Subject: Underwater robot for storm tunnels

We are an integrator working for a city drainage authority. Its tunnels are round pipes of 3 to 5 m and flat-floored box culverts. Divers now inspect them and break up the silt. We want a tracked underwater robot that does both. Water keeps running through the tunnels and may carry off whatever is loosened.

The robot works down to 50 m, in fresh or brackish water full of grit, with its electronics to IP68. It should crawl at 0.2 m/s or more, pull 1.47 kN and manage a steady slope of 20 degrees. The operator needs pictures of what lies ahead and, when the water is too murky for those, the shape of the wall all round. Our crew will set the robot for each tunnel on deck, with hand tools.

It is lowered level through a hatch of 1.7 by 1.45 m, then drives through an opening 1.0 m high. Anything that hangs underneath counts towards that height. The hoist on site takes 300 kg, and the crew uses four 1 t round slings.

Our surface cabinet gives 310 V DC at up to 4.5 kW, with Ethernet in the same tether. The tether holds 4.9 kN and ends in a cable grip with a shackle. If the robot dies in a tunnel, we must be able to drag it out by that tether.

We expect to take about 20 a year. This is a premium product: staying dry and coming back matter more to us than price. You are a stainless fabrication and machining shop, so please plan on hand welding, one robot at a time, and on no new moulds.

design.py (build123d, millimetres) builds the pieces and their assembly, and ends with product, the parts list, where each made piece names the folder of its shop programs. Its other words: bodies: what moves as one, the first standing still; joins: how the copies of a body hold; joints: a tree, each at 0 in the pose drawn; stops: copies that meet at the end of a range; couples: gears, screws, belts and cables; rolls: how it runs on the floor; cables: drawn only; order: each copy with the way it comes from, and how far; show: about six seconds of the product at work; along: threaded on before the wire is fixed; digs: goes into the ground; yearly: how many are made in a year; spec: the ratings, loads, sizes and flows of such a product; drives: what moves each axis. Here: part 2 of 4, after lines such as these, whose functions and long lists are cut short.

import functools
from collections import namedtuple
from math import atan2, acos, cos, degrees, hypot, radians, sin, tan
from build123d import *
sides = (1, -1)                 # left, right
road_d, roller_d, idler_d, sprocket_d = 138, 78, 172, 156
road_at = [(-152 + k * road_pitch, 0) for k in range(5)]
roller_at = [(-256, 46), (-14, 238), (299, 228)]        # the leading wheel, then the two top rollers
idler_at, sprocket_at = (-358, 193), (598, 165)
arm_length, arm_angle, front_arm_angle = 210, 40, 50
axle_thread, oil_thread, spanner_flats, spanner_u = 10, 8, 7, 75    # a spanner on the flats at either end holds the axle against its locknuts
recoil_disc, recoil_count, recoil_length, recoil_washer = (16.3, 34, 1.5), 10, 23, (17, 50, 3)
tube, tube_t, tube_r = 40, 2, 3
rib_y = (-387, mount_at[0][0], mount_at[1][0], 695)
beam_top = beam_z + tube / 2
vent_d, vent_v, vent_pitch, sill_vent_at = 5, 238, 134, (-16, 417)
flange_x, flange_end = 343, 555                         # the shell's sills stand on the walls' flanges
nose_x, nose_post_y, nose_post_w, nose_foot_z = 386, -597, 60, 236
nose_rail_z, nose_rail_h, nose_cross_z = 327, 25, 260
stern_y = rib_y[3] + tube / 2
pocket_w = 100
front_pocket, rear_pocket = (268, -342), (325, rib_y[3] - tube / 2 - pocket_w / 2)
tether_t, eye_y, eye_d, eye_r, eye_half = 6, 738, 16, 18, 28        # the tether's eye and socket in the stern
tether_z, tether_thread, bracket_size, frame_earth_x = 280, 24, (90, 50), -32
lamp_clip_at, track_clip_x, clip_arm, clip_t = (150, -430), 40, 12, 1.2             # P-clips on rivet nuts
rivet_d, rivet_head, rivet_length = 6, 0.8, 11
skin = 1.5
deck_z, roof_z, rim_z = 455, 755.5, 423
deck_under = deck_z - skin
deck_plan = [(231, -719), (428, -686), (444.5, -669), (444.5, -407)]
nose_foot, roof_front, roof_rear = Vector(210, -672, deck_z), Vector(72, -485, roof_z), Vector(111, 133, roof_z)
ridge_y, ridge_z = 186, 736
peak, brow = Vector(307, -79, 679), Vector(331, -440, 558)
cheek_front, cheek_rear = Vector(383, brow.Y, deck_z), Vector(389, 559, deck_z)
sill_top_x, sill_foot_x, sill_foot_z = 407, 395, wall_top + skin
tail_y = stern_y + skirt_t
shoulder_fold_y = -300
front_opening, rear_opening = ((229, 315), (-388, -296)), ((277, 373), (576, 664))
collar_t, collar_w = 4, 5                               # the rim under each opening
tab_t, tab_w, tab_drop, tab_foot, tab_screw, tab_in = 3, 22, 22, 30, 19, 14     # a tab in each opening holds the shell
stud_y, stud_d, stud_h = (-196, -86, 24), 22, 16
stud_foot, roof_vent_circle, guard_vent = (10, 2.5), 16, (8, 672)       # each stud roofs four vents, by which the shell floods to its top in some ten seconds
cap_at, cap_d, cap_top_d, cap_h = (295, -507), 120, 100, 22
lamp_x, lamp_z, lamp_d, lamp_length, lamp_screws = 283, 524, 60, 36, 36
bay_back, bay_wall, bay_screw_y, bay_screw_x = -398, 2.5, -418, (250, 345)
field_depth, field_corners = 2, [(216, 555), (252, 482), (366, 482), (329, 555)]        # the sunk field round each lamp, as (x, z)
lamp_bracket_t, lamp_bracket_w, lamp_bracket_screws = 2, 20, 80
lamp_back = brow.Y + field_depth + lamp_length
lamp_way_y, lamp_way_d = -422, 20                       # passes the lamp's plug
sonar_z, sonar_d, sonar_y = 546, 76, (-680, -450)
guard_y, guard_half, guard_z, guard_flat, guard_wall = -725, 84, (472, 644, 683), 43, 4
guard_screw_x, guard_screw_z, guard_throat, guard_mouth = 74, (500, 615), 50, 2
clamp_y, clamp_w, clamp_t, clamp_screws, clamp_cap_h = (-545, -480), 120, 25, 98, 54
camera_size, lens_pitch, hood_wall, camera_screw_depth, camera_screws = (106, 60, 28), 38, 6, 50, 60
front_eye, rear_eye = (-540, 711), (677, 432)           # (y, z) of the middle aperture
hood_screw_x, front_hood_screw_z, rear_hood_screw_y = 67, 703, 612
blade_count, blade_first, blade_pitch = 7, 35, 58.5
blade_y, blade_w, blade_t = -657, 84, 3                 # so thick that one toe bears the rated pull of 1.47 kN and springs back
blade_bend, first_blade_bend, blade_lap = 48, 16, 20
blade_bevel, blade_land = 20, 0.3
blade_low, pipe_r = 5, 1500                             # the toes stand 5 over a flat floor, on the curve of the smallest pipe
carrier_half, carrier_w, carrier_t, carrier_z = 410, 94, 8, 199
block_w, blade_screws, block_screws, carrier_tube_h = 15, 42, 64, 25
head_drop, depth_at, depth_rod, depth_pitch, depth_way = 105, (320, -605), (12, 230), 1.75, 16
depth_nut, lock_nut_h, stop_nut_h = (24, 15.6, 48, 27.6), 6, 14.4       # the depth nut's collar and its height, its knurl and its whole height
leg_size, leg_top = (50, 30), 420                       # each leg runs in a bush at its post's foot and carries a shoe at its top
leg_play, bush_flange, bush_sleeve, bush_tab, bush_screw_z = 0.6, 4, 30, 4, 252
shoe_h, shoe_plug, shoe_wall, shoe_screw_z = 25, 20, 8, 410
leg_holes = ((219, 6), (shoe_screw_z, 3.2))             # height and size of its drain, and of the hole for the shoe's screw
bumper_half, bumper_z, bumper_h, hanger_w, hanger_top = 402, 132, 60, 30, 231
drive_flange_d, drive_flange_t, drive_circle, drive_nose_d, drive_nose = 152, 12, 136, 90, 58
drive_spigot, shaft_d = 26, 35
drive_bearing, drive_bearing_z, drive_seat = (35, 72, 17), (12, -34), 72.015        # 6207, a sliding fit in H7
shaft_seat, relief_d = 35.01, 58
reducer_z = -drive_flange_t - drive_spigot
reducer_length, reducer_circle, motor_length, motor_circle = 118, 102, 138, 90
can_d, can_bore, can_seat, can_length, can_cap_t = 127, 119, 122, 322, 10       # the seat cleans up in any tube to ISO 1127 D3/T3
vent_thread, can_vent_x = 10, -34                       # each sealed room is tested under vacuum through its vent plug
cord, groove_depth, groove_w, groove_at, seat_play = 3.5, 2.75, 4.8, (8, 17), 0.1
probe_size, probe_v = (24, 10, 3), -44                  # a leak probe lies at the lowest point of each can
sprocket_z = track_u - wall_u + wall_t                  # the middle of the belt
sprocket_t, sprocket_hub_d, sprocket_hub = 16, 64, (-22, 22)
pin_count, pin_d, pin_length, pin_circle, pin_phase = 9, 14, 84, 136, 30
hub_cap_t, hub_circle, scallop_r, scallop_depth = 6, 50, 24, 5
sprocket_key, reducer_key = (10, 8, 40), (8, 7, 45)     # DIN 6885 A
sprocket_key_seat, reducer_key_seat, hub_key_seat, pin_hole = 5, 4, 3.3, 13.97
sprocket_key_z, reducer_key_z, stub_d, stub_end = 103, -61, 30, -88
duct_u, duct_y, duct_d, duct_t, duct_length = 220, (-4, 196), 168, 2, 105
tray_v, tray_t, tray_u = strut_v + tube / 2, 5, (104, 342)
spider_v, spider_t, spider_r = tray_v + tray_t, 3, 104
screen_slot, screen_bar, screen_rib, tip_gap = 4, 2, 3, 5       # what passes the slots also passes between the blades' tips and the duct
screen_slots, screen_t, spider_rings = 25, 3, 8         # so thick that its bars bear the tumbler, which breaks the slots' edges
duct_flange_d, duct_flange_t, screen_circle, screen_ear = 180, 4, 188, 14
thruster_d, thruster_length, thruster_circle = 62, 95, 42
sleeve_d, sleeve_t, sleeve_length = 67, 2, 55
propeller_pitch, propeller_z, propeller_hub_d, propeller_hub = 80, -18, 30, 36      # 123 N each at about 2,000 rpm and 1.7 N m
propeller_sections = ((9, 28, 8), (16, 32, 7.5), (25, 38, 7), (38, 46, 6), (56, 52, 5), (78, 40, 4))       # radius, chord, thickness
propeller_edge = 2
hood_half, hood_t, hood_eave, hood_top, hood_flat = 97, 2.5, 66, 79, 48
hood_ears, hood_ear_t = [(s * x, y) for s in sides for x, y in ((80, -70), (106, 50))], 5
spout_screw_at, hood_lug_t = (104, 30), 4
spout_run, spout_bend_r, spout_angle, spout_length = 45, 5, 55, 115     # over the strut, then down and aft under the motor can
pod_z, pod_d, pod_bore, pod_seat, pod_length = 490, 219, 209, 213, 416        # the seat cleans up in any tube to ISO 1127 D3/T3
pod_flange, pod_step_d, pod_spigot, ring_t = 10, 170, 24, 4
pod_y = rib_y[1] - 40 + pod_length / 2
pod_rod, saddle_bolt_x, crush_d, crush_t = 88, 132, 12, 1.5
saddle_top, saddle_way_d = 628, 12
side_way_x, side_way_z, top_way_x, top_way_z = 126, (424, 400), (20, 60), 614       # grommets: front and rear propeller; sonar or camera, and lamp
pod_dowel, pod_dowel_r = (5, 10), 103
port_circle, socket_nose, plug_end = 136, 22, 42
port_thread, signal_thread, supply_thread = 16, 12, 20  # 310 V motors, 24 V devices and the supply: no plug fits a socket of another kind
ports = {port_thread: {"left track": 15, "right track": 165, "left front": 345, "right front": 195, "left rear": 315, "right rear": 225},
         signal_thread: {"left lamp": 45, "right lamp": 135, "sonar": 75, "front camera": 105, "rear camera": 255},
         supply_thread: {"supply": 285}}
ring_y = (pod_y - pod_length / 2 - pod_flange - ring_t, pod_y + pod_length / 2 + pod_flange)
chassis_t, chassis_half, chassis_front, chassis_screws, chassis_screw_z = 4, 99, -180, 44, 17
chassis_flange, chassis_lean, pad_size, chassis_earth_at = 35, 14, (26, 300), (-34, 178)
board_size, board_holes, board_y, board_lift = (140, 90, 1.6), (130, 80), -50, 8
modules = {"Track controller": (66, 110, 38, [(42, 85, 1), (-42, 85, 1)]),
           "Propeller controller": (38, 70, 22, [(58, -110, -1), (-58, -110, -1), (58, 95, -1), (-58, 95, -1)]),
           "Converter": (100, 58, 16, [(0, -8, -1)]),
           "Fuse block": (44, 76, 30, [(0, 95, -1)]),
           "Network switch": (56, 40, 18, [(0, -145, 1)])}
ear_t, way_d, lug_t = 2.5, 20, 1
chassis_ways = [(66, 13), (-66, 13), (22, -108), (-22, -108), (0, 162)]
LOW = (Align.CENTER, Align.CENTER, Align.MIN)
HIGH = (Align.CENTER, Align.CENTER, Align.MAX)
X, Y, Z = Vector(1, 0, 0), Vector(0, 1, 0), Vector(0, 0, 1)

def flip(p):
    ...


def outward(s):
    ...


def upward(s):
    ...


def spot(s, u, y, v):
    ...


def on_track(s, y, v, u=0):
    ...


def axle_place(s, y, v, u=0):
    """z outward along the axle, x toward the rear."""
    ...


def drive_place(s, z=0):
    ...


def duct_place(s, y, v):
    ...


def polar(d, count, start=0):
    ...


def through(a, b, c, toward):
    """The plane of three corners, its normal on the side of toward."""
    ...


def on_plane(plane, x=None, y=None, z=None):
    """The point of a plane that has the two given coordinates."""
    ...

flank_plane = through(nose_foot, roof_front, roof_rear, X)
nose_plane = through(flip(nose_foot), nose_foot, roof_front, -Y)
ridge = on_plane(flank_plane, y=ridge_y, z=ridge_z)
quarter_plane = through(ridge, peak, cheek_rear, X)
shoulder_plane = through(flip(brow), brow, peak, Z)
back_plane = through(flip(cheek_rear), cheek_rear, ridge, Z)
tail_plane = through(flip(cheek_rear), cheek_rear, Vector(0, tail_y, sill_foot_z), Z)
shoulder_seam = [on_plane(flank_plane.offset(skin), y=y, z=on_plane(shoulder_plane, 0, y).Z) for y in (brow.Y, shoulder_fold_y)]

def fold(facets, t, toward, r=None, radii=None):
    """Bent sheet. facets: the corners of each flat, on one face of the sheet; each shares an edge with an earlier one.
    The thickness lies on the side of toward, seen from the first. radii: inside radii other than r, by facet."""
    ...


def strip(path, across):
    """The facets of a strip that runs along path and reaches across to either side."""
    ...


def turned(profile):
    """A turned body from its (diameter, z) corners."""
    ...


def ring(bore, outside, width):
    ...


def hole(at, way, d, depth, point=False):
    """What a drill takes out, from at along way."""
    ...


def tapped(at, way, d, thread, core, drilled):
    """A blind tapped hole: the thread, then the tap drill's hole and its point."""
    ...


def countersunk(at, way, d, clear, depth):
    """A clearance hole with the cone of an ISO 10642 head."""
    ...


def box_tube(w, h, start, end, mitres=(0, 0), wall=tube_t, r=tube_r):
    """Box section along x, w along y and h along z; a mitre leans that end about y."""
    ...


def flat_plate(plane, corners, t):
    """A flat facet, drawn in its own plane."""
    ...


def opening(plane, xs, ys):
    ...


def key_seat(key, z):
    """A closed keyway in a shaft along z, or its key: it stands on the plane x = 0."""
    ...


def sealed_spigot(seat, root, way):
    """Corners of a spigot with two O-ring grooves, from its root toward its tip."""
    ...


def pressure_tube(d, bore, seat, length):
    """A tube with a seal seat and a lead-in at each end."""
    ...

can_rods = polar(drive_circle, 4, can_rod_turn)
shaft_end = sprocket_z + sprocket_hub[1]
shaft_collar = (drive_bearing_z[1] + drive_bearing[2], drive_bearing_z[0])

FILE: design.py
def drive_shaft(seat):
    collar, hub = shaft_collar, sprocket_z + sprocket_hub[0]
    stub, end = stub_d - 0.04, shaft_d - 0.07
    with BuildPart() as shaft:
        add(turned([(0, stub_end), (stub_d - 2, stub_end), (stub, stub_end + 1), (stub, drive_bearing_z[1]), (shaft_d - 2, drive_bearing_z[1]), (seat, drive_bearing_z[1] + 1 + (seat - shaft_d) / 2),
                    (seat, collar[0]), (42, collar[0]), (42, collar[1]), (seat, collar[1]), (seat, hub - 1), (end, hub), (end, shaft_end - 2), (shaft_d - 2, shaft_end), (0, shaft_end)]))
        add(Pos(X=shaft_d / 2 - sprocket_key_seat) * key_seat(sprocket_key, sprocket_key_z), mode=Mode.SUBTRACT)
        add(Pos(X=stub_d / 2 - reducer_key_seat) * key_seat(reducer_key, reducer_key_z), mode=Mode.SUBTRACT)
        add(tapped((0, 0, shaft_end), -Z, 8, 18, 6.8, 23), mode=Mode.SUBTRACT)
    return shaft.part


def make_drive_shaft():
    """Ground to k5 under the bearings and seals; a sliding fit in the sprocket and the reducer."""
    return drive_shaft(shaft_seat)


def make_sprocket():
    inner, outer = sprocket_hub
    bore, half = shaft_d, sprocket_t / 2
    with BuildPart() as sprocket:
        add(turned([(bore + 1, inner), (sprocket_hub_d - 2, inner), (sprocket_hub_d, inner + 1), (sprocket_hub_d, -half), (sprocket_d - 2, -half), (sprocket_d, 1 - half), (sprocket_d, half - 1),
                    (sprocket_d - 2, half), (sprocket_hub_d, half), (sprocket_hub_d, outer), (bore + 1, outer), (bore, outer - 0.5), (bore, inner + 0.5)]))
        with Locations((0, 0, inner)):
            Box(shaft_d / 2 + hub_key_seat, sprocket_key[0], outer - inner, align=(Align.MIN, Align.CENTER, Align.MIN), mode=Mode.SUBTRACT)
        add([hole((x, y, half), -Z, pin_hole, sprocket_t) for x, y in polar(pin_circle, pin_count)], mode=Mode.SUBTRACT)
        add([tapped((x, y, outer), -Z, 5, 12, 4.2, 15) for x, y in polar(hub_circle, 6, 30)], mode=Mode.SUBTRACT)
    return sprocket.part


def make_sprocket_pin():
    """Its knurled middle is pressed into the sprocket; both ends drive the belt's horns."""
    end = pin_length / 2
    half = [(pin_d, sprocket_t / 2 - 1), (pin_d - 0.1, sprocket_t / 2), (pin_d - 0.1, end - 1.5), (pin_d - 3, end), (0, end)]
    return turned(half + [(d, -z) for d, z in half[::-1]])


def make_hub_cap():
    with BuildPart() as cap:
        with BuildSketch():
            Circle(sprocket_hub_d / 2)
            Circle(4.5, mode=Mode.SUBTRACT)
            with Locations(*polar(hub_circle, 6, 30)):
                Circle(2.75, mode=Mode.SUBTRACT)
            with PolarLocations(sprocket_hub_d / 2 - scallop_depth + scallop_r, 6):
                Circle(scallop_r, mode=Mode.SUBTRACT)
        extrude(amount=hub_cap_t)
    return cap.part


def make_motor_can():
    return pressure_tube(can_d, can_bore, can_seat, can_length)


def make_can_cap():
    with BuildPart() as cap:
        add(turned([(port_thread, -can_cap_t), (drive_flange_d - 2, -can_cap_t), (drive_flange_d, 1 - can_cap_t), (drive_flange_d, 0), *sealed_spigot(can_seat, 0, 1),
                    (can_seat - seat_play, pod_spigot - 2), (can_seat - 2, pod_spigot), (104, pod_spigot), (104, 0), (port_thread, 0)]))
        add([hole((x, y, 0), -Z, 6.6, can_cap_t) for x, y in can_rods], mode=Mode.SUBTRACT)
        add(hole((can_vent_x, 0, 0), -Z, vent_thread, can_cap_t), mode=Mode.SUBTRACT)
    return cap.part


def make_reducer_case():
    """Planetary reducer, 90 frame, 100:1; z = 0 is its flange."""
    with BuildPart() as case:
        add(turned([(64, 4), (79.96, 4), (79.96, 0), (114, 0), (114, -8), (90, -8), (90, -92), (50.2, -92), (50.2, -60.1), (72, -60.1), (72, -35.9), (50.2, -35.9), (50.2, 2), (64, 2)]))
        with BuildSketch(Plane.XY.offset(-92)):
            Rectangle(80, 80)
            Circle(53, mode=Mode.INTERSECT)
            Circle(35.02, mode=Mode.SUBTRACT)
        extrude(amount=92 - reducer_length)
        add([hole((x, y, 0), -Z, 6.6, 8) for x, y in polar(reducer_circle, 4)], mode=Mode.SUBTRACT)
        add([hole((x, y, -reducer_length), Z, 5, 14) for x, y in polar(motor_circle, 4, 45)], mode=Mode.SUBTRACT)
    return case.part


def make_reducer_output():
    floor = stub_end - reducer_z - 2
    with BuildPart() as carrier:
        add(turned([(stub_d, 1), (50, 1), (50, -36), (70, -36), (70, -60), (0, -60), (0, floor), (stub_d, floor)]))
        with Locations((0, 0, floor)):
            Box(stub_d / 2 + hub_key_seat, reducer_key[0], 1 - floor, align=(Align.MIN, Align.CENTER, Align.MIN), mode=Mode.SUBTRACT)
    return carrier.part


def make_reducer_input():
    with BuildPart() as sun:
        add(turned([(0, -60.1), (50, -60.1), (50, -92), (36, -92), (36, -112), (19, -112), (19, -83), (0, -83)]))
        with Locations((0, 0, -112)):
            Box(12.3, 6, 29, align=(Align.MIN, Align.CENTER, Align.MIN), mode=Mode.SUBTRACT)
    return sun.part


def make_motor_stator():
    """Brushless servo motor, 80 frame: 70 spigot, 90 bolt circle; brake and encoder at its tail."""
    with BuildPart() as stator:
        with BuildSketch():
            Rectangle(80, 80)
            Circle(53, mode=Mode.INTERSECT)
            with Locations(*polar(motor_circle, 4, 45)):
                Circle(2.75, mode=Mode.SUBTRACT)
        extrude(amount=-8)
        add(turned([(0, 3), (70, 3), (70, -8), (79, -8), (79, -84), (76, -85), (76, -116), (60, -117), (60, -motor_length), (0, -motor_length)]))
        add(turned([(0, 3), (19.1, 3), (19.1, -14), (42, -14), (42, -78), (15.1, -78), (15.1, -126), (0, -126)]), mode=Mode.SUBTRACT)
    return stator.part


def make_motor_rotor():
    with BuildPart() as rotor:
        add(turned([(0, 35), (19, 35), (19, -14.1), (41, -14.1), (41, -77.9), (15, -77.9), (15, -125), (0, -125)]))
        add(Pos(X=6) * key_seat((6, 6, 25), 20))
    return rotor.part


# ================================================================ propeller unit
def make_duct_tray():
    """Drawn for the left side; on the right it is turned over."""
    with BuildPart() as tray:
        with BuildSketch():
            with Locations((sum(tray_u) / 2 - duct_u, 0)):
                RectangleRounded(tray_u[1] - tray_u[0], rib_y[2] - rib_y[1] + tube - 16, 6)
            with Locations(*[(0, y - sum(duct_y) / 2) for y in duct_y]):
                Circle(duct_d / 2 + 0.2, mode=Mode.SUBTRACT)
                with Locations(*polar(2 * spider_r, 3)):
                    Circle(2.5, mode=Mode.SUBTRACT)
            with Locations(*[(x, y + (duct_y[1] - duct_y[0]) / 2) for x, y in hood_ears]):
                Circle(2.5, mode=Mode.SUBTRACT)
        extrude(amount=tray_t)
    return tray.part


def make_duct():
    return ring(duct_d - 2 * duct_t, duct_d, duct_length)


def eared_disc(screw_hole):
    """The outline that a duct's flange and its screen share."""
    with BuildSketch() as disc:
        Circle(duct_flange_d / 2)
        with PolarLocations(screen_circle / 4, 3):
            SlotCenterToCenter(screen_circle / 2, screen_ear)
        with Locations(*polar(screen_circle, 3)):
            Circle(screw_hole / 2, mode=Mode.SUBTRACT)
    return disc.sketch


def make_duct_flange():
    with BuildPart() as flange:
        with BuildSketch():
            add(eared_disc(5))
            Circle(duct_d / 2 + 0.2, mode=Mode.SUBTRACT)
        extrude(amount=duct_flange_t)
    return flange.part


def make_screen():
    """Comes off from below with three screws, and the propeller after it."""
    with BuildSketch() as slots:
        with GridLocations(screen_slot + screen_bar, 0, screen_slots, 1):
            Rectangle(screen_slot, duct_d)
        Circle(duct_d / 2 - duct_t, mode=Mode.INTERSECT)
        Rectangle(duct_d, screen_rib, mode=Mode.SUBTRACT)
        with GridLocations(0, duct_d / 2, 1, 2):
            Rectangle((screen_slots - 4) * (screen_slot + screen_bar), screen_rib, mode=Mode.SUBTRACT)
    with BuildPart() as screen:
        with BuildSketch():
            add(eared_disc(5.5))
            add(slots.sketch, mode=Mode.SUBTRACT)
        extrude(amount=screen_t)
    return screen.part


def make_spider():
    """Carries the motor on three arms; the rings between them screen the duct's upper mouth."""
    with BuildSketch() as slots:
        for k in range(spider_rings):
            r = duct_d / 2 - duct_t - k * (screen_slot + screen_bar)
            Circle(r)
            Circle(r - screen_slot, mode=Mode.SUBTRACT)
        with PolarLocations(0, 3):
            Rectangle(duct_d + 2, screen_rib, mode=Mode.SUBTRACT)
    with BuildPart() as spider:
        with BuildSketch():
            Circle(duct_d / 2 + 2)
            add(slots.sketch, mode=Mode.SUBTRACT)
            with PolarLocations(spider_r / 2, 3):
                SlotCenterToCenter(spider_r, 18)
            Circle(10.1, mode=Mode.SUBTRACT)
            with Locations(*polar(2 * spider_r, 3), *polar(thruster_circle, 3, 60)):
                Circle(2.75, mode=Mode.SUBTRACT)
        extrude(amount=spider_t)
    return spider.part


def make_motor_sleeve():
    return ring(sleeve_d - 2 * sleeve_t, sleeve_d, sleeve_length)


def make_thruster_motor():
    with BuildPart() as motor:
        add(turned([(10.1, -spider_t), (20, -spider_t), (20, 0), (thruster_d, 0), (thruster_d, thruster_length - 12), (30, thruster_length), (0, thruster_length), (0, 72), (30, 72), (30, 16), (10.1, 16)]))
        add([hole((x, y, 0), Z, 5, 10) for x, y in polar(thruster_circle, 3, 60)], mode=Mode.SUBTRACT)
    return motor.part


propeller_seat = propeller_z - propeller_hub


def make_thruster_rotor():
    """Its shaft has a shoulder, a cross pin that drives the propeller, and an M8 end."""
    with BuildPart() as rotor:
        add(turned([(0, 71.8), (29, 71.8), (29, 16.2), (10, 16.2), (10, -8), (16, -8), (16, propeller_z), (10, propeller_z), (10, propeller_seat + 2), (8, propeller_seat + 2), (8, propeller_seat - 14), (0, propeller_seat - 14)]))
        add(hole((-9, 0, propeller_z - 4), X, 4, 18))
    return rotor.part


def make_propeller():
    """Three blades of even pitch; their sections are lenses, so that it blows and sucks alike."""
    edge = propeller_edge / 2
    with BuildPart() as blade:
        for r, chord, thickness in propeller_sections:
            with BuildSketch(Plane((r, 0, 0), Vector(0, radians(360) * r, propeller_pitch).normalized(), X)):
                with BuildLine():
                    for s in sides:
                        ThreePointArc((s * chord / 2, s * edge), (0, s * thickness / 2), (-s * chord / 2, s * edge))
                        Line((-s * chord / 2, s * edge), (-s * chord / 2, -s * edge))
                make_face()
        loft()
        Cylinder(duct_d / 2 - duct_t - tip_gap, 2 * propeller_hub, rotation=(0, 0, 180), mode=Mode.INTERSECT)
    with BuildPart() as propeller:
        Cylinder(propeller_hub_d / 2, propeller_hub, align=HIGH)
        with Locations((0, 0, -propeller_hub / 2)), PolarLocations(0, 3):
            add(blade.part)
        Cylinder(5.1, propeller_hub, align=HIGH, mode=Mode.SUBTRACT)
        Box(18.6, 4.2, 6.5, align=HIGH, mode=Mode.SUBTRACT)
    return propeller.part


def hood_section(inset=0):
    """Corners of half the hood's section, as (x, height)."""
    return [(0, inset), (hood_half - inset, inset), (hood_half - inset, hood_eave - inset), (hood_flat, hood_top - inset), (0, hood_top - inset)]


def hood_body(inset):
    """Half round about the duct, and straight toward the rear."""
    with BuildPart() as body:
        with BuildSketch(Plane.XZ) as half:
            Polygon(*hood_section(inset), align=None)
        revolve(axis=Axis.Z, revolution_arc=-180)
        extrude(half.sketch + mirror(half.sketch, Plane.YZ, mode=Mode.PRIVATE), hood_half, dir=Y)
    return body.part


def make_duct_hood():
    """About a rear duct, on its tray. It gathers what that duct sucks up, so that none gets into the hull or back to the front ducts; notched for the spider's arms on either side."""
    with BuildPart() as hood:
        add(hood_body(0))
        with BuildSketch():
            for x, y in hood_ears:
                SlotCenterPoint((0.95 * x, 0.95 * y), (x, y), 16)
        extrude(amount=hood_ear_t)
        with BuildSketch(Plane.XZ.offset(-hood_half)):
            with Locations((0, spout_screw_at[1])):
                SlotCenterToCenter(2 * spout_screw_at[0], 14)
        extrude(amount=hood_lug_t)
        add([hood_body(hood_t), Pos(Z=-hood_t) * hood_body(hood_t)], mode=Mode.SUBTRACT)
        with BuildSketch():
            with PolarLocations(spider_r, 4, 180, 180, endpoint=True):
                Rectangle(26, 19)
        extrude(amount=spider_t + 0.5, mode=Mode.SUBTRACT)
        add(hole((0, 0, 0), Z, thruster_d + 2, hood_top), mode=Mode.SUBTRACT)
        add([hole((x, y, 0), Z, 5.5, hood_ear_t) for x, y in hood_ears], mode=Mode.SUBTRACT)
        add([hole((s * spout_screw_at[0], hood_half, spout_screw_at[1]), -Y, 4.6, hood_lug_t) for s in sides], mode=Mode.SUBTRACT)
    return hood.part


def make_duct_spout():
    """y = 0 is its mouth on the hood. It throws the silt down and aft, under the stern, into the pipe's flow."""
    pivot = Axis((0, spout_run, -spout_bend_r), -X)
    with BuildSketch(Plane.XZ) as section:
        Polygon(*hood_section(), align=None)
        Polygon(*hood_section(hood_t), align=None, mode=Mode.SUBTRACT)
        mirror(about=Plane.YZ)
    bend = section.sketch.moved(Pos(Y=spout_run))
    with BuildPart() as spout:
        extrude(section.sketch, spout_run, dir=Y)
        revolve(bend, pivot, spout_angle)
        extrude(bend.rotate(pivot, spout_angle), spout_length, dir=Y.rotate(Axis.X, -spout_angle))
        with BuildSketch(Plane.XZ):
            with Locations(*[(s * (spout_screw_at[0] - 1), spout_screw_at[1]) for s in sides]):
                SlotOverall(16, 14)
        extrude(amount=-15)
        add([hole((s * spout_screw_at[0], 0, spout_screw_at[1]), Y, 3.3, 15) for s in sides], mode=Mode.SUBTRACT)
        Box(2 * (hood_half - hood_t), 8, hood_t, align=LOW, mode=Mode.SUBTRACT)     # clears the spider's rear arm
    return spout.part


# ================================================================ electronics housing
def make_pod_tube():
    return pressure_tube(pod_d, pod_bore, pod_seat, pod_length)


pod_plate = pod_flange + ring_t
port_at = {name: polar(port_circle, 1, angle)[0] for angles in ports.values() for name, angle in angles.items()}
dowel_depth = pod_dowel[1] - ring_t


def pod_end():
    return turned([(0, -pod_plate), (pod_step_d - 2, -pod_plate), (pod_step_d, 1 - pod_plate), (pod_step_d, -pod_flange), (pod_d - 2, -pod_flange), (pod_d, 1 - pod_flange), (pod_d, 0),
                   *sealed_spigot(pod_seat, 0, 1), (pod_seat - seat_play, pod_spigot - 2), (pod_seat - 2, pod_spigot), (198, pod_spigot), (198, 0), (0, 0)])


def make_pod_cap():
    """Carries the chassis and every socket, so that all is wired and tried before the tube goes over it. A dowel clocks it in its saddle."""
    with BuildPart() as cap:
        add(pod_end())
        add([hole((*port_at[name], 0), -Z, size, pod_plate) for size, angles in ports.items() for name in angles], mode=Mode.SUBTRACT)
        add([tapped((s * chassis_screws / 2, chassis_screw_z, 0), -Z, 5, 7.5, 4.2, 10.5) for s in sides], mode=Mode.SUBTRACT)
        add(tapped((0, 0, -pod_plate), Z, 4, 6.5, 3.3, 8.5), mode=Mode.SUBTRACT)
        add(hole((0, pod_dowel_r, -pod_flange), Z, pod_dowel[0], dowel_depth + 0.6, point=True), mode=Mode.SUBTRACT)
    return cap.part


def make_pod_lid():
    """Through its vent plug the housing is drawn down to 700 hPa, so that a leak shows as a rise; a puff of air there pushes it open."""
    with BuildPart() as lid:
        add(pod_end())
        add(hole((0, 0, 0), -Z, vent_thread, pod_plate), mode=Mode.SUBTRACT)
    return lid.part


def make_pod_saddle():
    """y = 0 is its front face, z = 0 the top of the beam."""
    axis, foot, top, crest = pod_z - beam_top, saddle_bolt_x + 16, pod_rod + 16, saddle_top - beam_top
    half = [(foot, 0), (foot, 74), (top, 110), (top, axis + top), (top_way_x[1] + 16, crest)]
    upright = [(-foot, 0, 0), *[(x, 0, z) for x, z in half], *[(-x, 0, z) for x, z in half[:0:-1]]]
    bolt_y = rib_y[1] - ring_y[0]
    with BuildPart() as saddle:
        add(fold([upright, [(-foot, 0, 0), (foot, 0, 0), (foot, bolt_y + 18, 0), (-foot, bolt_y + 18, 0)]], ring_t, Y, r=5))
        add(hole((0, 0, axis), Y, pod_step_d + 0.4, ring_t), mode=Mode.SUBTRACT)
        add(hole((0, 0, axis + pod_dowel_r), Y, pod_dowel[0] + 0.5, ring_t), mode=Mode.SUBTRACT)
        add([hole((s * pod_rod, 0, axis + up * pod_rod), Y, 9, ring_t) for s in sides for up in sides], mode=Mode.SUBTRACT)
        add([hole((s * saddle_bolt_x, bolt_y, 0), Z, 9, ring_t) for s in sides], mode=Mode.SUBTRACT)
        with BuildSketch(Plane.XZ):             # a lead is laid in through the slot, then its slit grommet is pushed home
            with Locations(*[(side_way_x, z - beam_top) for z in side_way_z]):
                Circle(saddle_way_d / 2)
                Rectangle(foot, 7.5, align=(Align.MIN, Align.CENTER))
            with Locations(*[(x, top_way_z - beam_top) for x in top_way_x]):
                Circle(saddle_way_d / 2)
                Rectangle(7.5, foot, align=(Align.CENTER, Align.MIN))
            mirror(about=Plane.YZ)
        extrude(amount=-ring_t, mode=Mode.SUBTRACT)
    return saddle.part


module_screws = [(x, y + way * (length / 2 + 5), up) for _, length, _, places in modules.values() for x, y, up in places for way in sides]
board_screws = [(s * board_holes[0] / 2, board_y + way * board_holes[1] / 2) for s in sides for way in sides]


def make_chassis():
    """About the middle of the housing; its top is z = 0. Its flanges bear on the tube through the gap pads, and carry the controllers' heat into it."""
    end, tab = pod_length / 2, chassis_screws / 2 + 12
    sheet = [(-chassis_half, chassis_front), (chassis_half, chassis_front), (chassis_half, end - 45), (tab, end - 14), (tab, end), (-tab, end), (-tab, end - 14), (-chassis_half, end - 45)]
    edge = (chassis_half - chassis_flange * sin(radians(chassis_lean)), -chassis_t - chassis_flange * cos(radians(chassis_lean)))
    flanges = [[(s * chassis_half, chassis_front, -chassis_t), (s * chassis_half, end - 45, -chassis_t), (s * edge[0], end - 45, edge[1]), (s * edge[0], chassis_front, edge[1])] for s in sides]
    with BuildPart() as chassis:
        add(fold([[(x, y, -chassis_t) for x, y in sheet], [(tab, end, -chassis_t), (-tab, end, -chassis_t), (-tab, end, 28), (tab, end, 28)], *flanges], chassis_t, Z, r=5))
        add(hole((*chassis_earth_at, 0), -Z, 4, chassis_t), mode=Mode.SUBTRACT)
        add([hole((s * chassis_screws / 2, end, chassis_screw_z), -Y, 5.5, chassis_t) for s in sides], mode=Mode.SUBTRACT)
        add([hole((x, y, 0), -Z, 3, chassis_t) for x, y, _ in module_screws], mode=Mode.SUBTRACT)
        add([hole((x, y, 0), -Z, 4.2, chassis_t) for x, y in board_screws], mode=Mode.SUBTRACT)
        add([hole((x, y, 0), -Z, way_d, chassis_t) for x, y in chassis_ways], mode=Mode.SUBTRACT)
    return chassis.part


def make_gap_pad():
    """As it lies squeezed between a flange of the chassis and the tube, whose axis is y. The tube's bore is left as bought, so the pad's thickness is chosen to it"""
    face = chassis_half * cos(radians(chassis_lean)) + chassis_t * (1 + sin(radians(chassis_lean)))
    with BuildPart() as pad:
        with BuildSketch(Plane.XZ):
            with Locations((face, 0)):
                Rectangle(4, pad_size[0], align=(Align.MIN, Align.CENTER))
            Circle(pod_bore / 2, mode=Mode.INTERSECT)
        extrude(amount=pad_size[1] / 2, both=True)
    return pad.part


def make_main_board():
    with BuildPart() as board:
        with BuildSketch():
            Rectangle(*board_size[:2])
            with GridLocations(*board_holes, 2, 2):
                Circle(1.6, mode=Mode.SUBTRACT)
        extrude(amount=board_size[2])
    return board.part


def make_module(name):
    """A bought, cased module on a foot with two ears."""
    w, length, h, _ = modules[name]
    with BuildPart() as module:
        with BuildSketch():
            Rectangle(w, length)
            SlotOverall(length + 20, 12, rotation=90)
            with GridLocations(0, length + 10, 1, 2):
                Circle(1.7, mode=Mode.SUBTRACT)
        extrude(amount=ear_t)
        Box(w, length, h, align=LOW)
    return module.part


# ================================================================ blade head
blade_x = [blade_first + k * blade_pitch for k in range(blade_count)]
blade_screw_z = carrier_z - block_w / 2
carrier_top, carrier_tube_y, depth_nut_z = carrier_z + carrier_t, blade_y + blade_w / 2, nose_cross_z + tube / 2
carrier_tube_half = nose_x - leg_size[1] / 2
block_screw_at = [(s * (x + block_w / 2), blade_y + (blade_w + way * block_screws) / 2) for s in sides for x in blade_x for way in sides]


def make_blade_carrier():
    with BuildPart() as carrier:
        with BuildSketch():
            with Locations((0, blade_y + carrier_w / 2)):
                Rectangle(2 * carrier_half, carrier_w)
            with Locations(*block_screw_at):
                Circle(3, mode=Mode.SUBTRACT)
        extrude(amount=carrier_t)
    return carrier.part


def make_carrier_tube():
    """Welded along the carrier, it takes the blades' twist to the legs."""
    with BuildPart() as spine:
        add(box_tube(tube, carrier_tube_h, -carrier_tube_half, carrier_tube_half))
        add([hole((s * depth_at[0], depth_at[1] - carrier_tube_y, carrier_tube_h / 2), -Z, depth_rod[0] + 0.2, carrier_tube_h) for s in sides], mode=Mode.SUBTRACT)
    return spine.part


def make_head_leg():
    """Along x, which stands upright"""
    with BuildPart() as leg:
        add(box_tube(*leg_size, carrier_top, leg_top))
        add([hole((z, leg_size[0] / 2, 0), -Y, d, tube_t) for z, d in leg_holes], mode=Mode.SUBTRACT)
    return leg.part


post_room = (tube - 2 * tube_t, nose_post_w - 2 * tube_t)


def make_post_bush():
    """z = 0 is the post's foot. It wipes the leg, and stops the head as it rises."""
    screw = bush_screw_z - nose_foot_z
    with BuildPart() as bush:
        with BuildSketch():
            RectangleRounded(tube - 1, nose_post_w, tube_r)
        extrude(amount=-bush_flange)
        with BuildSketch():
            RectangleRounded(post_room[0] - 0.4, post_room[1] - 0.4, tube_r)
        extrude(amount=bush_sleeve)
        chamfer(bush.faces().sort_by(Axis.Z)[-1].edges(), 1)
        with BuildSketch(Plane.XZ.offset(-nose_post_w / 2)):
            with Locations((0, -bush_flange)):
                Rectangle(20, screw + bush_flange, align=(Align.CENTER, Align.MIN))
            with Locations((0, screw)):
                Circle(10)
        extrude(amount=-bush_tab)
        with BuildSketch(Plane.XY.offset(-bush_flange)):
            RectangleRounded(leg_size[1] + leg_play, leg_size[0] + leg_play, tube_r)
        extrude(amount=bush_flange + bush_sleeve, mode=Mode.SUBTRACT)
        add(hole((0, 0, screw), Y, 5.5, nose_post_w), mode=Mode.SUBTRACT)
    return bush.part


def make_leg_shoe():
    """z = 0 is the leg's top. Water and air pass through it"""
    plug = [size - 2 * tube_t - 0.4 for size in leg_size[::-1]]
    with BuildPart() as shoe:
        with BuildSketch():
            RectangleRounded(post_room[0] - leg_play, post_room[1] - leg_play, tube_r)
        extrude(amount=shoe_h)
        with BuildSketch():
            RectangleRounded(*plug, 2)
        extrude(amount=-shoe_plug)
        chamfer(shoe.faces().sort_by(Axis.Z)[0].edges() + shoe.faces().sort_by(Axis.Z)[-1].edges(), 1)
        with BuildSketch(Plane.XY.offset(-shoe_plug)):
            RectangleRounded(plug[0] - shoe_wall, plug[1] - 2 * shoe_wall, 4)
        extrude(amount=shoe_plug + shoe_h, mode=Mode.SUBTRACT)
        add(hole((0, 0, shoe_screw_z - leg_top), Y, 2.2, leg_size[0]), mode=Mode.SUBTRACT)
    return shoe.part


def make_blade_block():
    with BuildPart() as block:
        Box(block_w, blade_w, block_w)
        add([hole((-block_w / 2, s * blade_screws / 2, 0), X, 6, block_w) for s in sides], mode=Mode.SUBTRACT)
        add([hole((0, s * block_screws / 2, block_w / 2), -Z, 6.6, block_w) for s in sides], mode=Mode.SUBTRACT)
    return block.part


def bent_blade(k):
    """The k-th blade from the middle: its toe points inward, along the curve of the pipe."""
    x = blade_x[k]
    tip = (1.5, blade_x[0] - 3)[k] if k < 2 else blade_x[k - 1] - blade_lap
    slope = (x + tip) / 2 / pipe_r
    floor = lambda at: blade_low + ((x + tip) / 2) ** 2 / 2 / pipe_r + slope * (at - (x + tip) / 2)
    with BuildPart() as blade:
        add(fold(strip([(x, 0, carrier_z), (x, 0, floor(x)), (tip, 0, floor(tip))], Y * blade_w / 2), blade_t, -X, r=blade_bend if k else first_blade_bend))
        add([hole((x, s * blade_screws / 2, blade_screw_z), -X, 6.6, blade_t) for s in sides], mode=Mode.SUBTRACT)
    return blade.part


def make_blade(k):
    """Both edges of its leg are ground, so that it cuts going either way."""
    land, run = blade_x[k] - blade_t + blade_land, blade_t / tan(radians(blade_bevel))
    with BuildPart() as blade:
        add(bent_blade(k))
        with BuildSketch():
            Polygon((land, blade_w / 2), (land + blade_t, blade_w / 2 - run), (land + blade_t, blade_w / 2), align=None)
            mirror(about=Plane.XZ)
        extrude(amount=carrier_z, dir=Z, mode=Mode.SUBTRACT)
    return blade.part


def make_bumper():
    with BuildPart() as bumper:
        add(box_tube(tube, bumper_h, hanger_w - bumper_half, bumper_half - hanger_w))
        add(hole((0, 0, -bumper_h / 2), Z, 6, tube_t), mode=Mode.SUBTRACT)  # drain
    return bumper.part


def make_hanger():
    return box_tube(tube, hanger_w, bumper_z, hanger_top)

# ================================================================ shell
def make_deck():
    plan = [Vector(x, y, deck_under) for x, y in deck_plan]
    plan = [flip(p) for p in plan[::-1]] + plan
    drop, rims = Z * (rim_z - deck_under), []
    for p, q in zip(plan, plan[1:]):
        gap = (q - p).normalized() * 0.9        # relief between the rim's flanges
        rims.append([p + gap, q - gap, q - gap + drop, p + gap + drop])
    returns = [[corner - Z * 2, corner + drop, Vector(s * (sill_top_x + 3), corner.Y, rim_z), Vector(s * (sill_top_x + 3), corner.Y, deck_under - 2)] for s, corner in ((-1, rims[0][0]), (1, rims[-1][1]))]
    with BuildPart() as deck:
        add(fold([plan, *rims, *returns], skin, Z))
        with BuildSketch(Plane.XY.offset(deck_under)):
            for s in sides:
                with Locations((s * cap_at[0], cap_at[1])):
                    Circle(3.3)
                with Locations(*[(s * x, bay_screw_y) for x in bay_screw_x]):
                    Circle(2.3)
                with Locations((s * lamp_x, lamp_way_y)):
                    Circle(lamp_way_d / 2)
                with Locations((s * lamp_clip_at[0], lamp_clip_at[1])):
                    Circle(rivet_d / 2)
                with Locations(*[(s * clamp_screws / 2, y) for y in clamp_y]):
                    Circle(3.3)
        extrude(amount=skin, mode=Mode.SUBTRACT)
    return deck.part


rear_hood_screws = [on_plane(tail_plane, s * hood_screw_x, rear_hood_screw_y) for s in sides]
front_hood_screws = [on_plane(nose_plane, x=s * hood_screw_x, z=front_hood_screw_z) for s in sides]
guard_screws = [on_plane(nose_plane, x=s * guard_screw_x, z=z) for s in sides for z in guard_screw_z]
shelf_half, shelf_t = camera_size[0] / 2 + 3, 4


def make_spine():
    """Roof, back and tail in one folded sheet."""
    rows = [roof_front, roof_rear, ridge, cheek_rear]
    tail = [Vector(sill_top_x + skin, cheek_rear.Y, deck_z), Vector(sill_foot_x + skin, tail_y, sill_foot_z)]
    with BuildPart() as spine:
        add(fold([[flip(p), p, q, flip(q)] for p, q in (*zip(rows, rows[1:]), tail)], skin, Z))
        add([hole((0, y, roof_z), Z, 6.6, skin) for y in stud_y], mode=Mode.SUBTRACT)
        add([hole((dx, y + dy, roof_z), Z, vent_d, skin) for y in stud_y for dx, dy in polar(roof_vent_circle, 4, 45)], mode=Mode.SUBTRACT)
        add([opening(tail_plane, [s * x for x in rear_opening[0]], rear_opening[1]) for s in sides], mode=Mode.SUBTRACT)
        add(opening(tail_plane, (-shelf_half - 1, shelf_half + 1), (578, 652)), mode=Mode.SUBTRACT)
        add([hole(p, tail_plane.z_dir, 4.6, skin) for p in rear_hood_screws], mode=Mode.SUBTRACT)
    return spine.part


def make_nose_plate():
    with BuildPart() as plate:
        add(flat_plate(nose_plane, [flip(nose_foot), nose_foot, roof_front, flip(roof_front)], skin))
        with BuildSketch():
            for z, w, h, r in ((sonar_z, sonar_d + 14, sonar_d + 34, 30), (front_eye[1] - 2.5, 2 * shelf_half + 2, 43, 1)):
                with Locations(nose_plane.to_local_coords(on_plane(nose_plane, x=0, z=z))):
                    RectangleRounded(w, h, r)
            with Locations(*[nose_plane.to_local_coords(p) for p in guard_screws + front_hood_screws]):
                Circle(2.3)
            with Locations(nose_plane.to_local_coords(on_plane(nose_plane, x=0, z=guard_vent[1]))):
                Circle(guard_vent[0] / 2)       # lets the air out of the sonar's guard
        extrude(amount=skin, mode=Mode.SUBTRACT)
    return plate.part


def make_flank():
    lap = [on_plane(flank_plane, y=y, z=z) for y, z in ((shoulder_fold_y, shoulder_seam[1].Z - 8), (brow.Y, brow.Z - 1), (brow.Y, deck_z))]
    return flat_plate(flank_plane, [nose_foot, roof_front, roof_rear, ridge, on_plane(flank_plane, y=ridge_y - 20, z=ridge_z - 10), *lap], skin)


def make_quarter_panel():
    return flat_plate(quarter_plane, [ridge + (peak - ridge).normalized() * 3, peak, cheek_rear, ridge + (cheek_rear - ridge).normalized() * 3], skin)


def make_shoulder_left():
    tip = on_plane(flank_plane.offset(skin), y=ridge_y - 6, z=ridge_z - 1.3)
    with BuildPart() as shoulder:
        add(fold([[shoulder_seam[0], brow, peak, shoulder_seam[1]], [shoulder_seam[1], peak, tip]], skin, Z))
        add(opening(shoulder_plane, *front_opening), mode=Mode.SUBTRACT)
    return shoulder.part


def make_shoulder_right():
    return mirror(make_shoulder_left(), Plane.YZ)


def make_cheek_left():
    with BuildPart() as cheek:
        add(fold([[cheek_front, cheek_rear, peak], [cheek_front, peak, brow]], skin, X))
    return cheek.part


def make_cheek_right():
    return mirror(make_cheek_left(), Plane.YZ)


def make_sill_left():
    front, rear = deck_plan[3][1], cheek_rear.Y
    top, foot = (sill_top_x, deck_under), (sill_foot_x, sill_foot_z)
    at = lambda xz, y: (xz[0], y, xz[1])
    with BuildPart() as sill:
        add(fold([[at(top, front), at(top, on_plane(tail_plane, x=0, z=deck_under).Y), at(foot, tail_y), at(foot, front)],
                  [at(top, front), at(top, rear), (375, rear, deck_under), (375, front, deck_under)],
                  [at(foot, front), at(foot, flange_end), (flange_x, flange_end, sill_foot_z), (flange_x, front, sill_foot_z)]], skin, X))
        side = through(Vector(at(top, front)), Vector(at(top, rear)), Vector(at(foot, front)), X)
        add(hole(on_plane(side, None, *sill_vent_at), side.z_dir, vent_d, skin), mode=Mode.SUBTRACT)
    return sill.part


def make_sill_right():
    return mirror(make_sill_left(), Plane.YZ)


# The lifting openings: the facet, the opening's x, the y of its low and its high edge, and the x of its tube
openings = [(shoulder_plane, *front_opening, front_pocket[0]), (tail_plane, rear_opening[0], rear_opening[1][::-1], rear_pocket[0])]


def opening_place(plane, ys, x):
    """On an opening's low edge, under the skin: y runs up the facet and z out of it."""
    low, high = (on_plane(plane, x, y) for y in ys)
    return Plane(low, (high - low).cross(plane.z_dir), plane.z_dir).location


def collar(plane, xs, ys, _):
    w, length = xs[1] - xs[0], abs(ys[1] - ys[0]) / plane.z_dir.Z
    with BuildPart() as rim:
        with BuildSketch():
            with Locations((0, length / 2)):
                RectangleRounded(w + 2 * collar_w, length + 2 * collar_w, collar_w)
                Rectangle(w, length, mode=Mode.SUBTRACT)
        extrude(amount=-collar_t)
    return rim.part


def make_front_collar():
    return collar(*openings[0])


def make_rear_collar():
    return collar(*openings[1])


def make_shell_tab():
    """Hangs from a collar into the lifting tube, where its screw is reached from outside"""
    with BuildPart() as tab:
        add(fold(strip([(0, 0, 0), (0, 0, -tab_drop), (0, tab_foot, -tab_drop)], X * tab_w / 2), tab_t, Y))
        add(hole((0, tab_screw, -tab_drop), Z, 8, tab_t), mode=Mode.SUBTRACT)
    return tab.part


def make_lamp_bay_left():
    """Closed in front, with the lamp flush in its sunk field; open behind."""
    inner = [on_plane(flank_plane.offset(skin + 0.4), y=brow.Y, z=z).X for z in (deck_z, brow.Z)]
    mouth = [(inner[0], deck_z), (cheek_front.X - 0.5, deck_z), (brow.X - 0.4, brow.Z - 0.4), (inner[1] + 4, brow.Z - 0.4), (inner[1] + 3, brow.Z - 6)]
    with BuildPart() as bay:
        with BuildSketch(Plane.XZ.offset(-brow.Y)):
            Polygon(*mouth, align=None)
        extrude(amount=bay_back - brow.Y, dir=Y)
        with BuildSketch(Plane.XZ.offset(-bay_back)):
            Polygon(*mouth, align=None)
            offset(amount=-bay_wall, kind=Kind.INTERSECTION)
        extrude(amount=bay_back - brow.Y - field_depth - bay_wall, dir=-Y, mode=Mode.SUBTRACT)
        with BuildSketch(Plane.XZ.offset(-brow.Y)):
            Polygon(*field_corners, align=None)
        extrude(amount=field_depth, dir=Y, mode=Mode.SUBTRACT)
        add(hole((lamp_x, brow.Y, lamp_z), Y, lamp_d + 0.6, field_depth + bay_wall), mode=Mode.SUBTRACT)
        bosses = [(lamp_x + s * lamp_bracket_screws / 2, lamp_back, lamp_z) for s in sides]
        add([hole(p, -Y, 11, lamp_length - 1) for p in bosses])
        add([hole(p, -Y, 3.3, 14) for p in bosses], mode=Mode.SUBTRACT)
        with Locations(*[(x, bay_screw_y, deck_z) for x in bay_screw_x]):
            Cylinder(5.5, 15, align=LOW)
            Cylinder(1.65, 13, align=LOW, mode=Mode.SUBTRACT)
        add(hole((lamp_x, lamp_way_y, deck_z), Z, lamp_way_d + 0.6, bay_wall), mode=Mode.SUBTRACT)
    return bay.part


def make_lamp_bay_right():
    return mirror(make_lamp_bay_left(), Plane.YZ)


def make_lamp_bracket():
    with BuildPart() as bracket:
        with BuildSketch():
            SlotOverall(lamp_bracket_screws + 14, lamp_bracket_w)
            with Locations(*[(s * pitch / 2, 0) for pitch in (lamp_screws, lamp_bracket_screws) for s in sides]):
                Circle(2.25, mode=Mode.SUBTRACT)
        extrude(amount=-lamp_bracket_t)
    return bracket.part


def make_lamp():
    with BuildPart() as lamp:
        Cylinder(lamp_d / 2, lamp_length - 2, align=LOW)
        add([hole((s * lamp_screws / 2, 0, 0), Z, 4, 9) for s in sides], mode=Mode.SUBTRACT)
    return lamp.part


def make_lamp_lens():
    return turned([(0, 0), (lamp_d, 0), (lamp_d - 1, 2), (0, 2)])


def make_deck_cap():
    with BuildPart() as cap:
        add(turned([(0, 0), (cap_d, 0), (cap_d, 2), (cap_top_d + 2, 12), (cap_top_d, cap_h - 3), (cap_top_d - 6, cap_h - 1), (40, cap_h), (0, cap_h)]))
        add(tapped((0, 0, 0), Z, 6, 16, 5, 18.5), mode=Mode.SUBTRACT)
    return cap.part


def make_roof_stud():
    with BuildPart() as stud:
        add(turned([(0, stud_h), (stud_d - 2, stud_h), (stud_d, stud_h - 1), (stud_d, stud_foot[1]), stud_foot, (stud_foot[0], 0), (0, 0)]))
        add(tapped((0, 0, 0), Z, 6, 10.5, 5, 12.5), mode=Mode.SUBTRACT)
    return stud.part


def make_sonar_guard():
    low, eave, top = guard_z
    outline = [(-guard_half, low), (guard_half, low), (guard_half, eave), (guard_flat, top), (-guard_flat, top), (-guard_half, eave)]
    front, n = Plane.XZ.offset(-guard_y), nose_plane.z_dir
    with BuildPart() as guard:
        with BuildSketch(front) as face:
            Polygon(*outline, align=None)
            fillet(face.vertices().group_by(Axis.Y)[0], 16)
            fillet(face.vertices().filter_by(lambda v: v.Y > eave - 1), 8)
        extrude(amount=240, dir=Y)
        chamfer(guard.faces().sort_by(Axis.Y)[0].edges(), 5)
        with BuildSketch(front.offset(-6)) as room:
            Polygon(*outline, align=None)
            offset(amount=-guard_wall, kind=Kind.INTERSECTION)
            fillet(room.vertices(), 12)
        extrude(amount=240, dir=Y, mode=Mode.SUBTRACT)
        add([hole(p, n, 14, 20) for p in guard_screws])
        add([hole(p, n, 3.3, 18) for p in guard_screws], mode=Mode.SUBTRACT)
        split(bisect_by=nose_plane.offset(skin))
        add(hole((0, guard_y, sonar_z), Y, sonar_d + 8 + 2 * guard_wall, guard_throat))
        add(hole((0, guard_y, sonar_z), Y, sonar_d + 8, guard_throat), mode=Mode.SUBTRACT)
        chamfer(guard.faces().sort_by(Axis.Y)[0].inner_wires()[0].edges(), guard_mouth)
    return guard.part


def camera_hood(eye, way, half, low, eave, apex, depth, seats, screws):
    """A gabled hood that looks along way; the camera lies on a shelf that reaches into the shell. Heights from the apertures."""
    face = Plane((0, *eye), X * -way, Y * way)
    w, length, h = camera_size
    with BuildPart() as hood:
        with BuildSketch(face):
            Polygon((-half, low), (half, low), (half, eave), (0, apex), (-half, eave), align=None)
        extrude(amount=-depth)
        for k, seat in enumerate(seats):
            split(bisect_by=seat.offset(skin + 0.2 * k))
        with BuildSketch(face.offset(-hood_wall)):
            Rectangle(w + 0.6, h + 0.4)
        extrude(amount=-min(depth, 105), mode=Mode.SUBTRACT)
        with BuildSketch(face.offset(-hood_wall)):
            with Locations((0, -(h + shelf_t) / 2)):
                Rectangle(2 * shelf_half, shelf_t)
        extrude(amount=-length + 6)
        with BuildSketch(face):
            Rectangle(w - 2, h)
        extrude(amount=-2, mode=Mode.SUBTRACT)
        with BuildSketch(face):
            with GridLocations(lens_pitch, 0, 3, 1):
                Circle(10)
        extrude(amount=-hood_wall, mode=Mode.SUBTRACT)
        add([countersunk(face.from_local_coords((s * camera_screws / 2, -h / 2 - shelf_t, -camera_screw_depth)), Z, 4, 4.5, shelf_t) for s in sides], mode=Mode.SUBTRACT)
        add([hole(p, seats[0].z_dir, 3.3, 15) for p in screws], mode=Mode.SUBTRACT)
    return hood.part


def make_front_hood():
    return camera_hood(front_eye, -1, 74, -24, 23, 35, 60, [nose_plane], front_hood_screws)


def make_rear_hood():
    return camera_hood(rear_eye, 1, 76, -33, 29, 48, 150, [tail_plane, back_plane], rear_hood_screws)


def make_camera():
    """z is its line of sight, y up."""
    w, length, h = camera_size
    with BuildPart() as camera:
        Box(w, h, length, align=HIGH)
        with GridLocations(lens_pitch, 0, 3, 1):
            Cylinder(9.5, 1.5, align=LOW)
        add([hole((s * camera_screws / 2, -h / 2, hood_wall - camera_screw_depth), Y, 4, 9) for s in sides], mode=Mode.SUBTRACT)
    return camera.part


def make_sonar_body():
    length = sonar_y[1] - sonar_y[0]
    return turned([(0, -length), (sonar_d - 6, -length), (sonar_d, 3 - length), (sonar_d, 0), (20.1, 0), (20.1, -20), (30, -20), (30, -30), (0, -30)])


def make_sonar_head():
    return turned([(0, -29.8), (29.8, -29.8), (29.8, -20.2), (20, -20.2), (20, 0.3), (63, 0.3), (63, 30), (61, 31), (39, 31), (39, 64), (37, 65), (0, 65)])


def clamp_half(height):
    """Half of the sonar's clamp, about the sonar's axis."""
    with BuildPart() as half:
        with BuildSketch():
            with Locations((0, 1)):
                Rectangle(clamp_w, height - 1, align=(Align.CENTER, Align.MIN))
            Circle(sonar_d / 2, mode=Mode.SUBTRACT)
        extrude(amount=clamp_t / 2, both=True)
    return half.part


def make_sonar_saddle():
    with BuildPart() as saddle:
        add(clamp_half(sonar_z - deck_z))
        add([hole((s * clamp_screws / 2, 0, 0), Y, 6.6, sonar_z - deck_z) for s in sides], mode=Mode.SUBTRACT)
    return saddle.part


def make_sonar_clamp():
    with BuildPart() as clamp:
        add(clamp_half(clamp_cap_h))
        add([tapped((s * clamp_screws / 2, 1, 0), Y, 6, 20, 5, 24) for s in sides], mode=Mode.SUBTRACT)
    return clamp.part


# ================================================================ standard parts
def make_cap_screw(d, length):
    head = {3: 5.5, 4: 7, 5: 8.5, 6: 10, 8: 13, 10: 16, 12: 18}[d]
    with BuildPart() as screw:
        add(turned([(0, -length), (d, -length), (d, 0), (head, 0), (head, d), (0, d)]))
        with BuildSketch(Plane.XY.offset(d)):
            RegularPolygon({3: 2.5, 4: 3, 5: 4, 6: 5, 8: 6, 10: 8, 12: 10}[d] / 2, 6, major_radius=False)
        extrude(amount=-0.55 * d, mode=Mode.SUBTRACT)
    return screw.part


def make_tapping_screw(length, d=4.2):
    head, height = 1.9 * d, 0.83 * d
    return turned([(0, -length), (0.2 * d, -length), (d, 0.8 * d - length), (d, 0), (head, 0), (head, 0.58 * height), (0.65 * head, height), (0, height)])


def make_knurled_nut():
    collar, step, knurl, height = depth_nut
    return turned([(depth_rod[0], 0), (collar, 0), (collar, step), (knurl, step), (knurl, height), (depth_rod[0], height)])


def make_nut(d, flats, height, flange=0):
    with BuildPart() as nut:
        with BuildSketch():
            RegularPolygon(flats / 2, 6, major_radius=False)
        extrude(amount=height)
        if flange:
            Cylinder(flange / 2, 1.6, align=LOW)
        Cylinder(d / 2, height, align=LOW, mode=Mode.SUBTRACT)
    return nut.part


def make_inner_ring(hub):
    bore, _, width = hub.bearing
    mouth = bore + 2 * hub.corner
    return turned([(mouth, 0), (hub.ring, 0), (hub.ring, width), (mouth, width), (bore, width - hub.corner), (bore, hub.corner)])


def make_outer_ring(hub):
    return ring(hub.ring + 0.2, *hub.bearing[1:])


def make_recoil_spring():
    """Disc springs in series, rim to rim and eye to eye; drawn as one stack"""
    bore, outside, t = recoil_disc
    pitch, touch = recoil_length / recoil_count, 0.3
    inner, outer = [], []
    for k in range(0, recoil_count, 2):
        z = k * pitch
        inner += [(outside - 2 * touch, z), (bore, z + pitch - t), (bore, z + pitch + t), (outside - 2 * touch, z + 2 * pitch)][k > 0:]
        outer += [(outside, z + t), (bore + 2 * touch, z + pitch), (outside, z + 2 * pitch - t)]
    return turned([(outside, 0), *inner, (outside, recoil_length), *outer[::-1]])


def make_oil_plug():
    with BuildPart() as plug:
        add(make_rod(oil_thread, 8))
        with BuildSketch():
            RegularPolygon(2, 6, major_radius=False)
        extrude(amount=-4, mode=Mode.SUBTRACT)
    return plug.part


def make_vent_plug():
    with BuildPart() as plug:
        with BuildSketch():
            RegularPolygon(8, 6, major_radius=False)
        extrude(amount=6)
        add(make_rod(vent_thread, 10))
    return plug.part


def make_dowel(d, length):
    return turned([(0, 0), (d - 1, 0), (d, 0.5), (d, length - 0.5), (d - 1, length), (0, length)])


def make_rivet_nut():
    """z = 0 is the face of its head; the bulge that forms behind the sheet is left out"""
    return turned([(4, 0), (9, 0), (9, -rivet_head), (rivet_d, -rivet_head), (rivet_d, -rivet_length), (4, -rivet_length)])


def make_rod(d, length):
    return turned([(0, 0), (d, 0), (d, -length), (0, -length)])


def make_countersunk_screw(d, length):
    with BuildPart() as screw:
        add(turned([(0, -length), (d, -length), (d, -0.62 * d), (2.24 * d, 0), (0, 0)]))
        with BuildSketch():
            RegularPolygon(0.625 * d / 2, 6, major_radius=False)
        extrude(amount=-0.4 * d, mode=Mode.SUBTRACT)
    return screw.part


def make_o_ring(floor, thick=cord):
    with BuildPart() as o_ring:
        Torus((floor + thick) / 2, thick / 2)       # stretched about 1 % onto the floor of its groove
    return o_ring.part


def make_penetrator():
    with BuildPart() as penetrator:
        with BuildSketch():
            RegularPolygon(11, 6, major_radius=False)
        extrude(amount=7)
        add(turned([(0, -10), (port_thread, -10), (port_thread, 0), (19, 0), (19, 18), (14, 24), (0, 24)]))
        add(hole((0, 0, -10), Z, 8.4, 34), mode=Mode.SUBTRACT)
    return penetrator.part


def make_leak_probe():
    with BuildPart() as probe:
        Box(*probe_size, align=LOW)
    return probe.part


def make_grommet(d, bore):
    return turned([(bore, -5), (d - 1, -5), (d + 0.4, -4.5), (d + 0.4, 0), (d + 4, 0), (d + 4, 1.5), (bore, 1.5)])


def make_lead_clip(d):
    """A lined P-clip about its screw, on z = 0; the lead runs along y."""
    with BuildPart() as clip:
        with BuildSketch(Plane.XZ):
            with Locations((clip_arm, d / 2 + 2)):
                Circle(d / 2 + 2)
            with Locations((-5, 0)):
                Rectangle(clip_arm + 6, clip_t, align=(Align.MIN, Align.MIN))
            with Locations((clip_arm, d / 2 + 2)):
                Circle(d / 2 + 0.1, mode=Mode.SUBTRACT)
        extrude(amount=6, both=True)
        Cylinder(2.2, clip_t, align=LOW, mode=Mode.SUBTRACT)
    return clip.part


def make_earth_lug():
    with BuildPart() as lug:
        with BuildSketch():
            Circle(4)
            Rectangle(12, 4, align=(Align.MIN, Align.CENTER))
            Circle(2.15, mode=Mode.SUBTRACT)
        extrude(amount=lug_t)
        add(hole((6, 0, 2.4), X, 4.2, 8))
    return lug.part


def make_bulkhead_socket(d):
    with BuildPart() as socket:
        with BuildSketch():
            RegularPolygon({12: 17, 16: 22, 20: 27}[d] / 2, 6, major_radius=False)
        extrude(amount=7)
        add(turned([(0, -pod_plate), (d, -pod_plate), (d, socket_nose), (d - 5, socket_nose), (d - 5, 10), (0, 10)]))
    return socket.part


def make_lead_plug(d):
    """A moulded plug with its locking sleeve, as it sits on the socket."""
    return turned([(0, 10.5), (d - 5.2, 10.5), (d - 5.2, socket_nose), (d, socket_nose), (d, 9), (d + 5, 9), (d + 5, 27), (d - 1, 29), (d - 4, plug_end), (0, plug_end)])


def make_tether_socket():
    """Goes through the stern from inside; z = 0 is the face of its flange."""
    with BuildPart() as socket:
        with BuildSketch():
            RegularPolygon(16, 6, major_radius=False)
        extrude(amount=-6)
        add(turned([(0, 0), (tether_thread, 0), (tether_thread, 30), (18, 30), (18, 14), (0, 14)]))
    return socket.part


moulding_end = 60


def make_socket_moulding():
    """Bonds the back of the socket to the jacket of its lead, so that no core or joint is wet."""
    return turned([(0, -6), (30, -6), (30, -30), (18, -38), (13, -moulding_end), (0, -moulding_end)])


# ================================================================ assembly
def facing(at, way, x=None):
    """z along way."""
    return Plane(origin=at, x_dir=x, z_dir=way).location


def upright(x, y, across=Y):
    """For a tube that stands along z, its width along across."""
    return Plane((x, y, 0), Z, Z.cross(across)).location


def oil_ways(s):
    """Each hub's oil plug looks out of the open foot of its arm, or out of the frame's edge."""
    return [Y * cos(radians(a)) - upward(s) * sin(radians(a)) for a in arm_angles] + [-upward(s), upward(s), upward(s), -Y]


axle_at = road_at + roller_at + [idler_at]
arm_angles = [front_arm_angle] + [arm_angle] * 4
over = Rot(180, 0, 0)
pod_place = Pos(0, pod_y, pod_z)
cap_places = [facing((0, pod_y + end * pod_length / 2, pod_z), Y * -end, X * end) for end in (-1, 1)]
ducts = [(s, y) for s in sides for y in duct_y]
drive_spin = [Rot(0, 0, s * pin_phase) for s in sides]
tab_places = [opening_place(plane, ys, s * (x + pocket_w / 2 - tube_t - tab_in)) for plane, _, ys, x in openings for s in sides]
bracket_y = stern_y - tether_t

if __name__ == "__main__":
    axles, small_axles, road_axles, roller_axles, idler_axles = ([axle_place(s, *at) for s in sides for at in places] for places in (axle_at, road_at + roller_at, road_at, roller_at, [idler_at]))
    ends = lambda places: [p * turn for p in places for turn in (Rot(), over)]
    drives = [drive_place(s) for s in sides]
    shafts = [p * spin for p, spin in zip(drives, drive_spin)]
    thrusters = [duct_place(s, y, spider_v + spider_t) for s, y in ducts]
    duct_feet = [duct_place(s, y, spider_v - duct_length) for s, y in ducts]
    hoods = [facing(spot(s, duct_u, duct_y[1], spider_v), upward(s), outward(s) * s) for s in sides]
    on_chassis = lambda x, y, up: pod_place * (Pos(x, y, 0) if up > 0 else Pos(x, y, -chassis_t) * over)
    rib_places = lambda v, ys: [facing(spot(s, 0, y, v), upward(s), outward(s)) for s in sides for y in ys]
    arm_place = lambda s, k: facing(on_track(s, *road_at[k]), Y * sin(radians(arm_angles[k])) + upward(s) * cos(radians(arm_angles[k])), upward(s) * sin(radians(arm_angles[k])) - Y * cos(radians(arm_angles[k])))
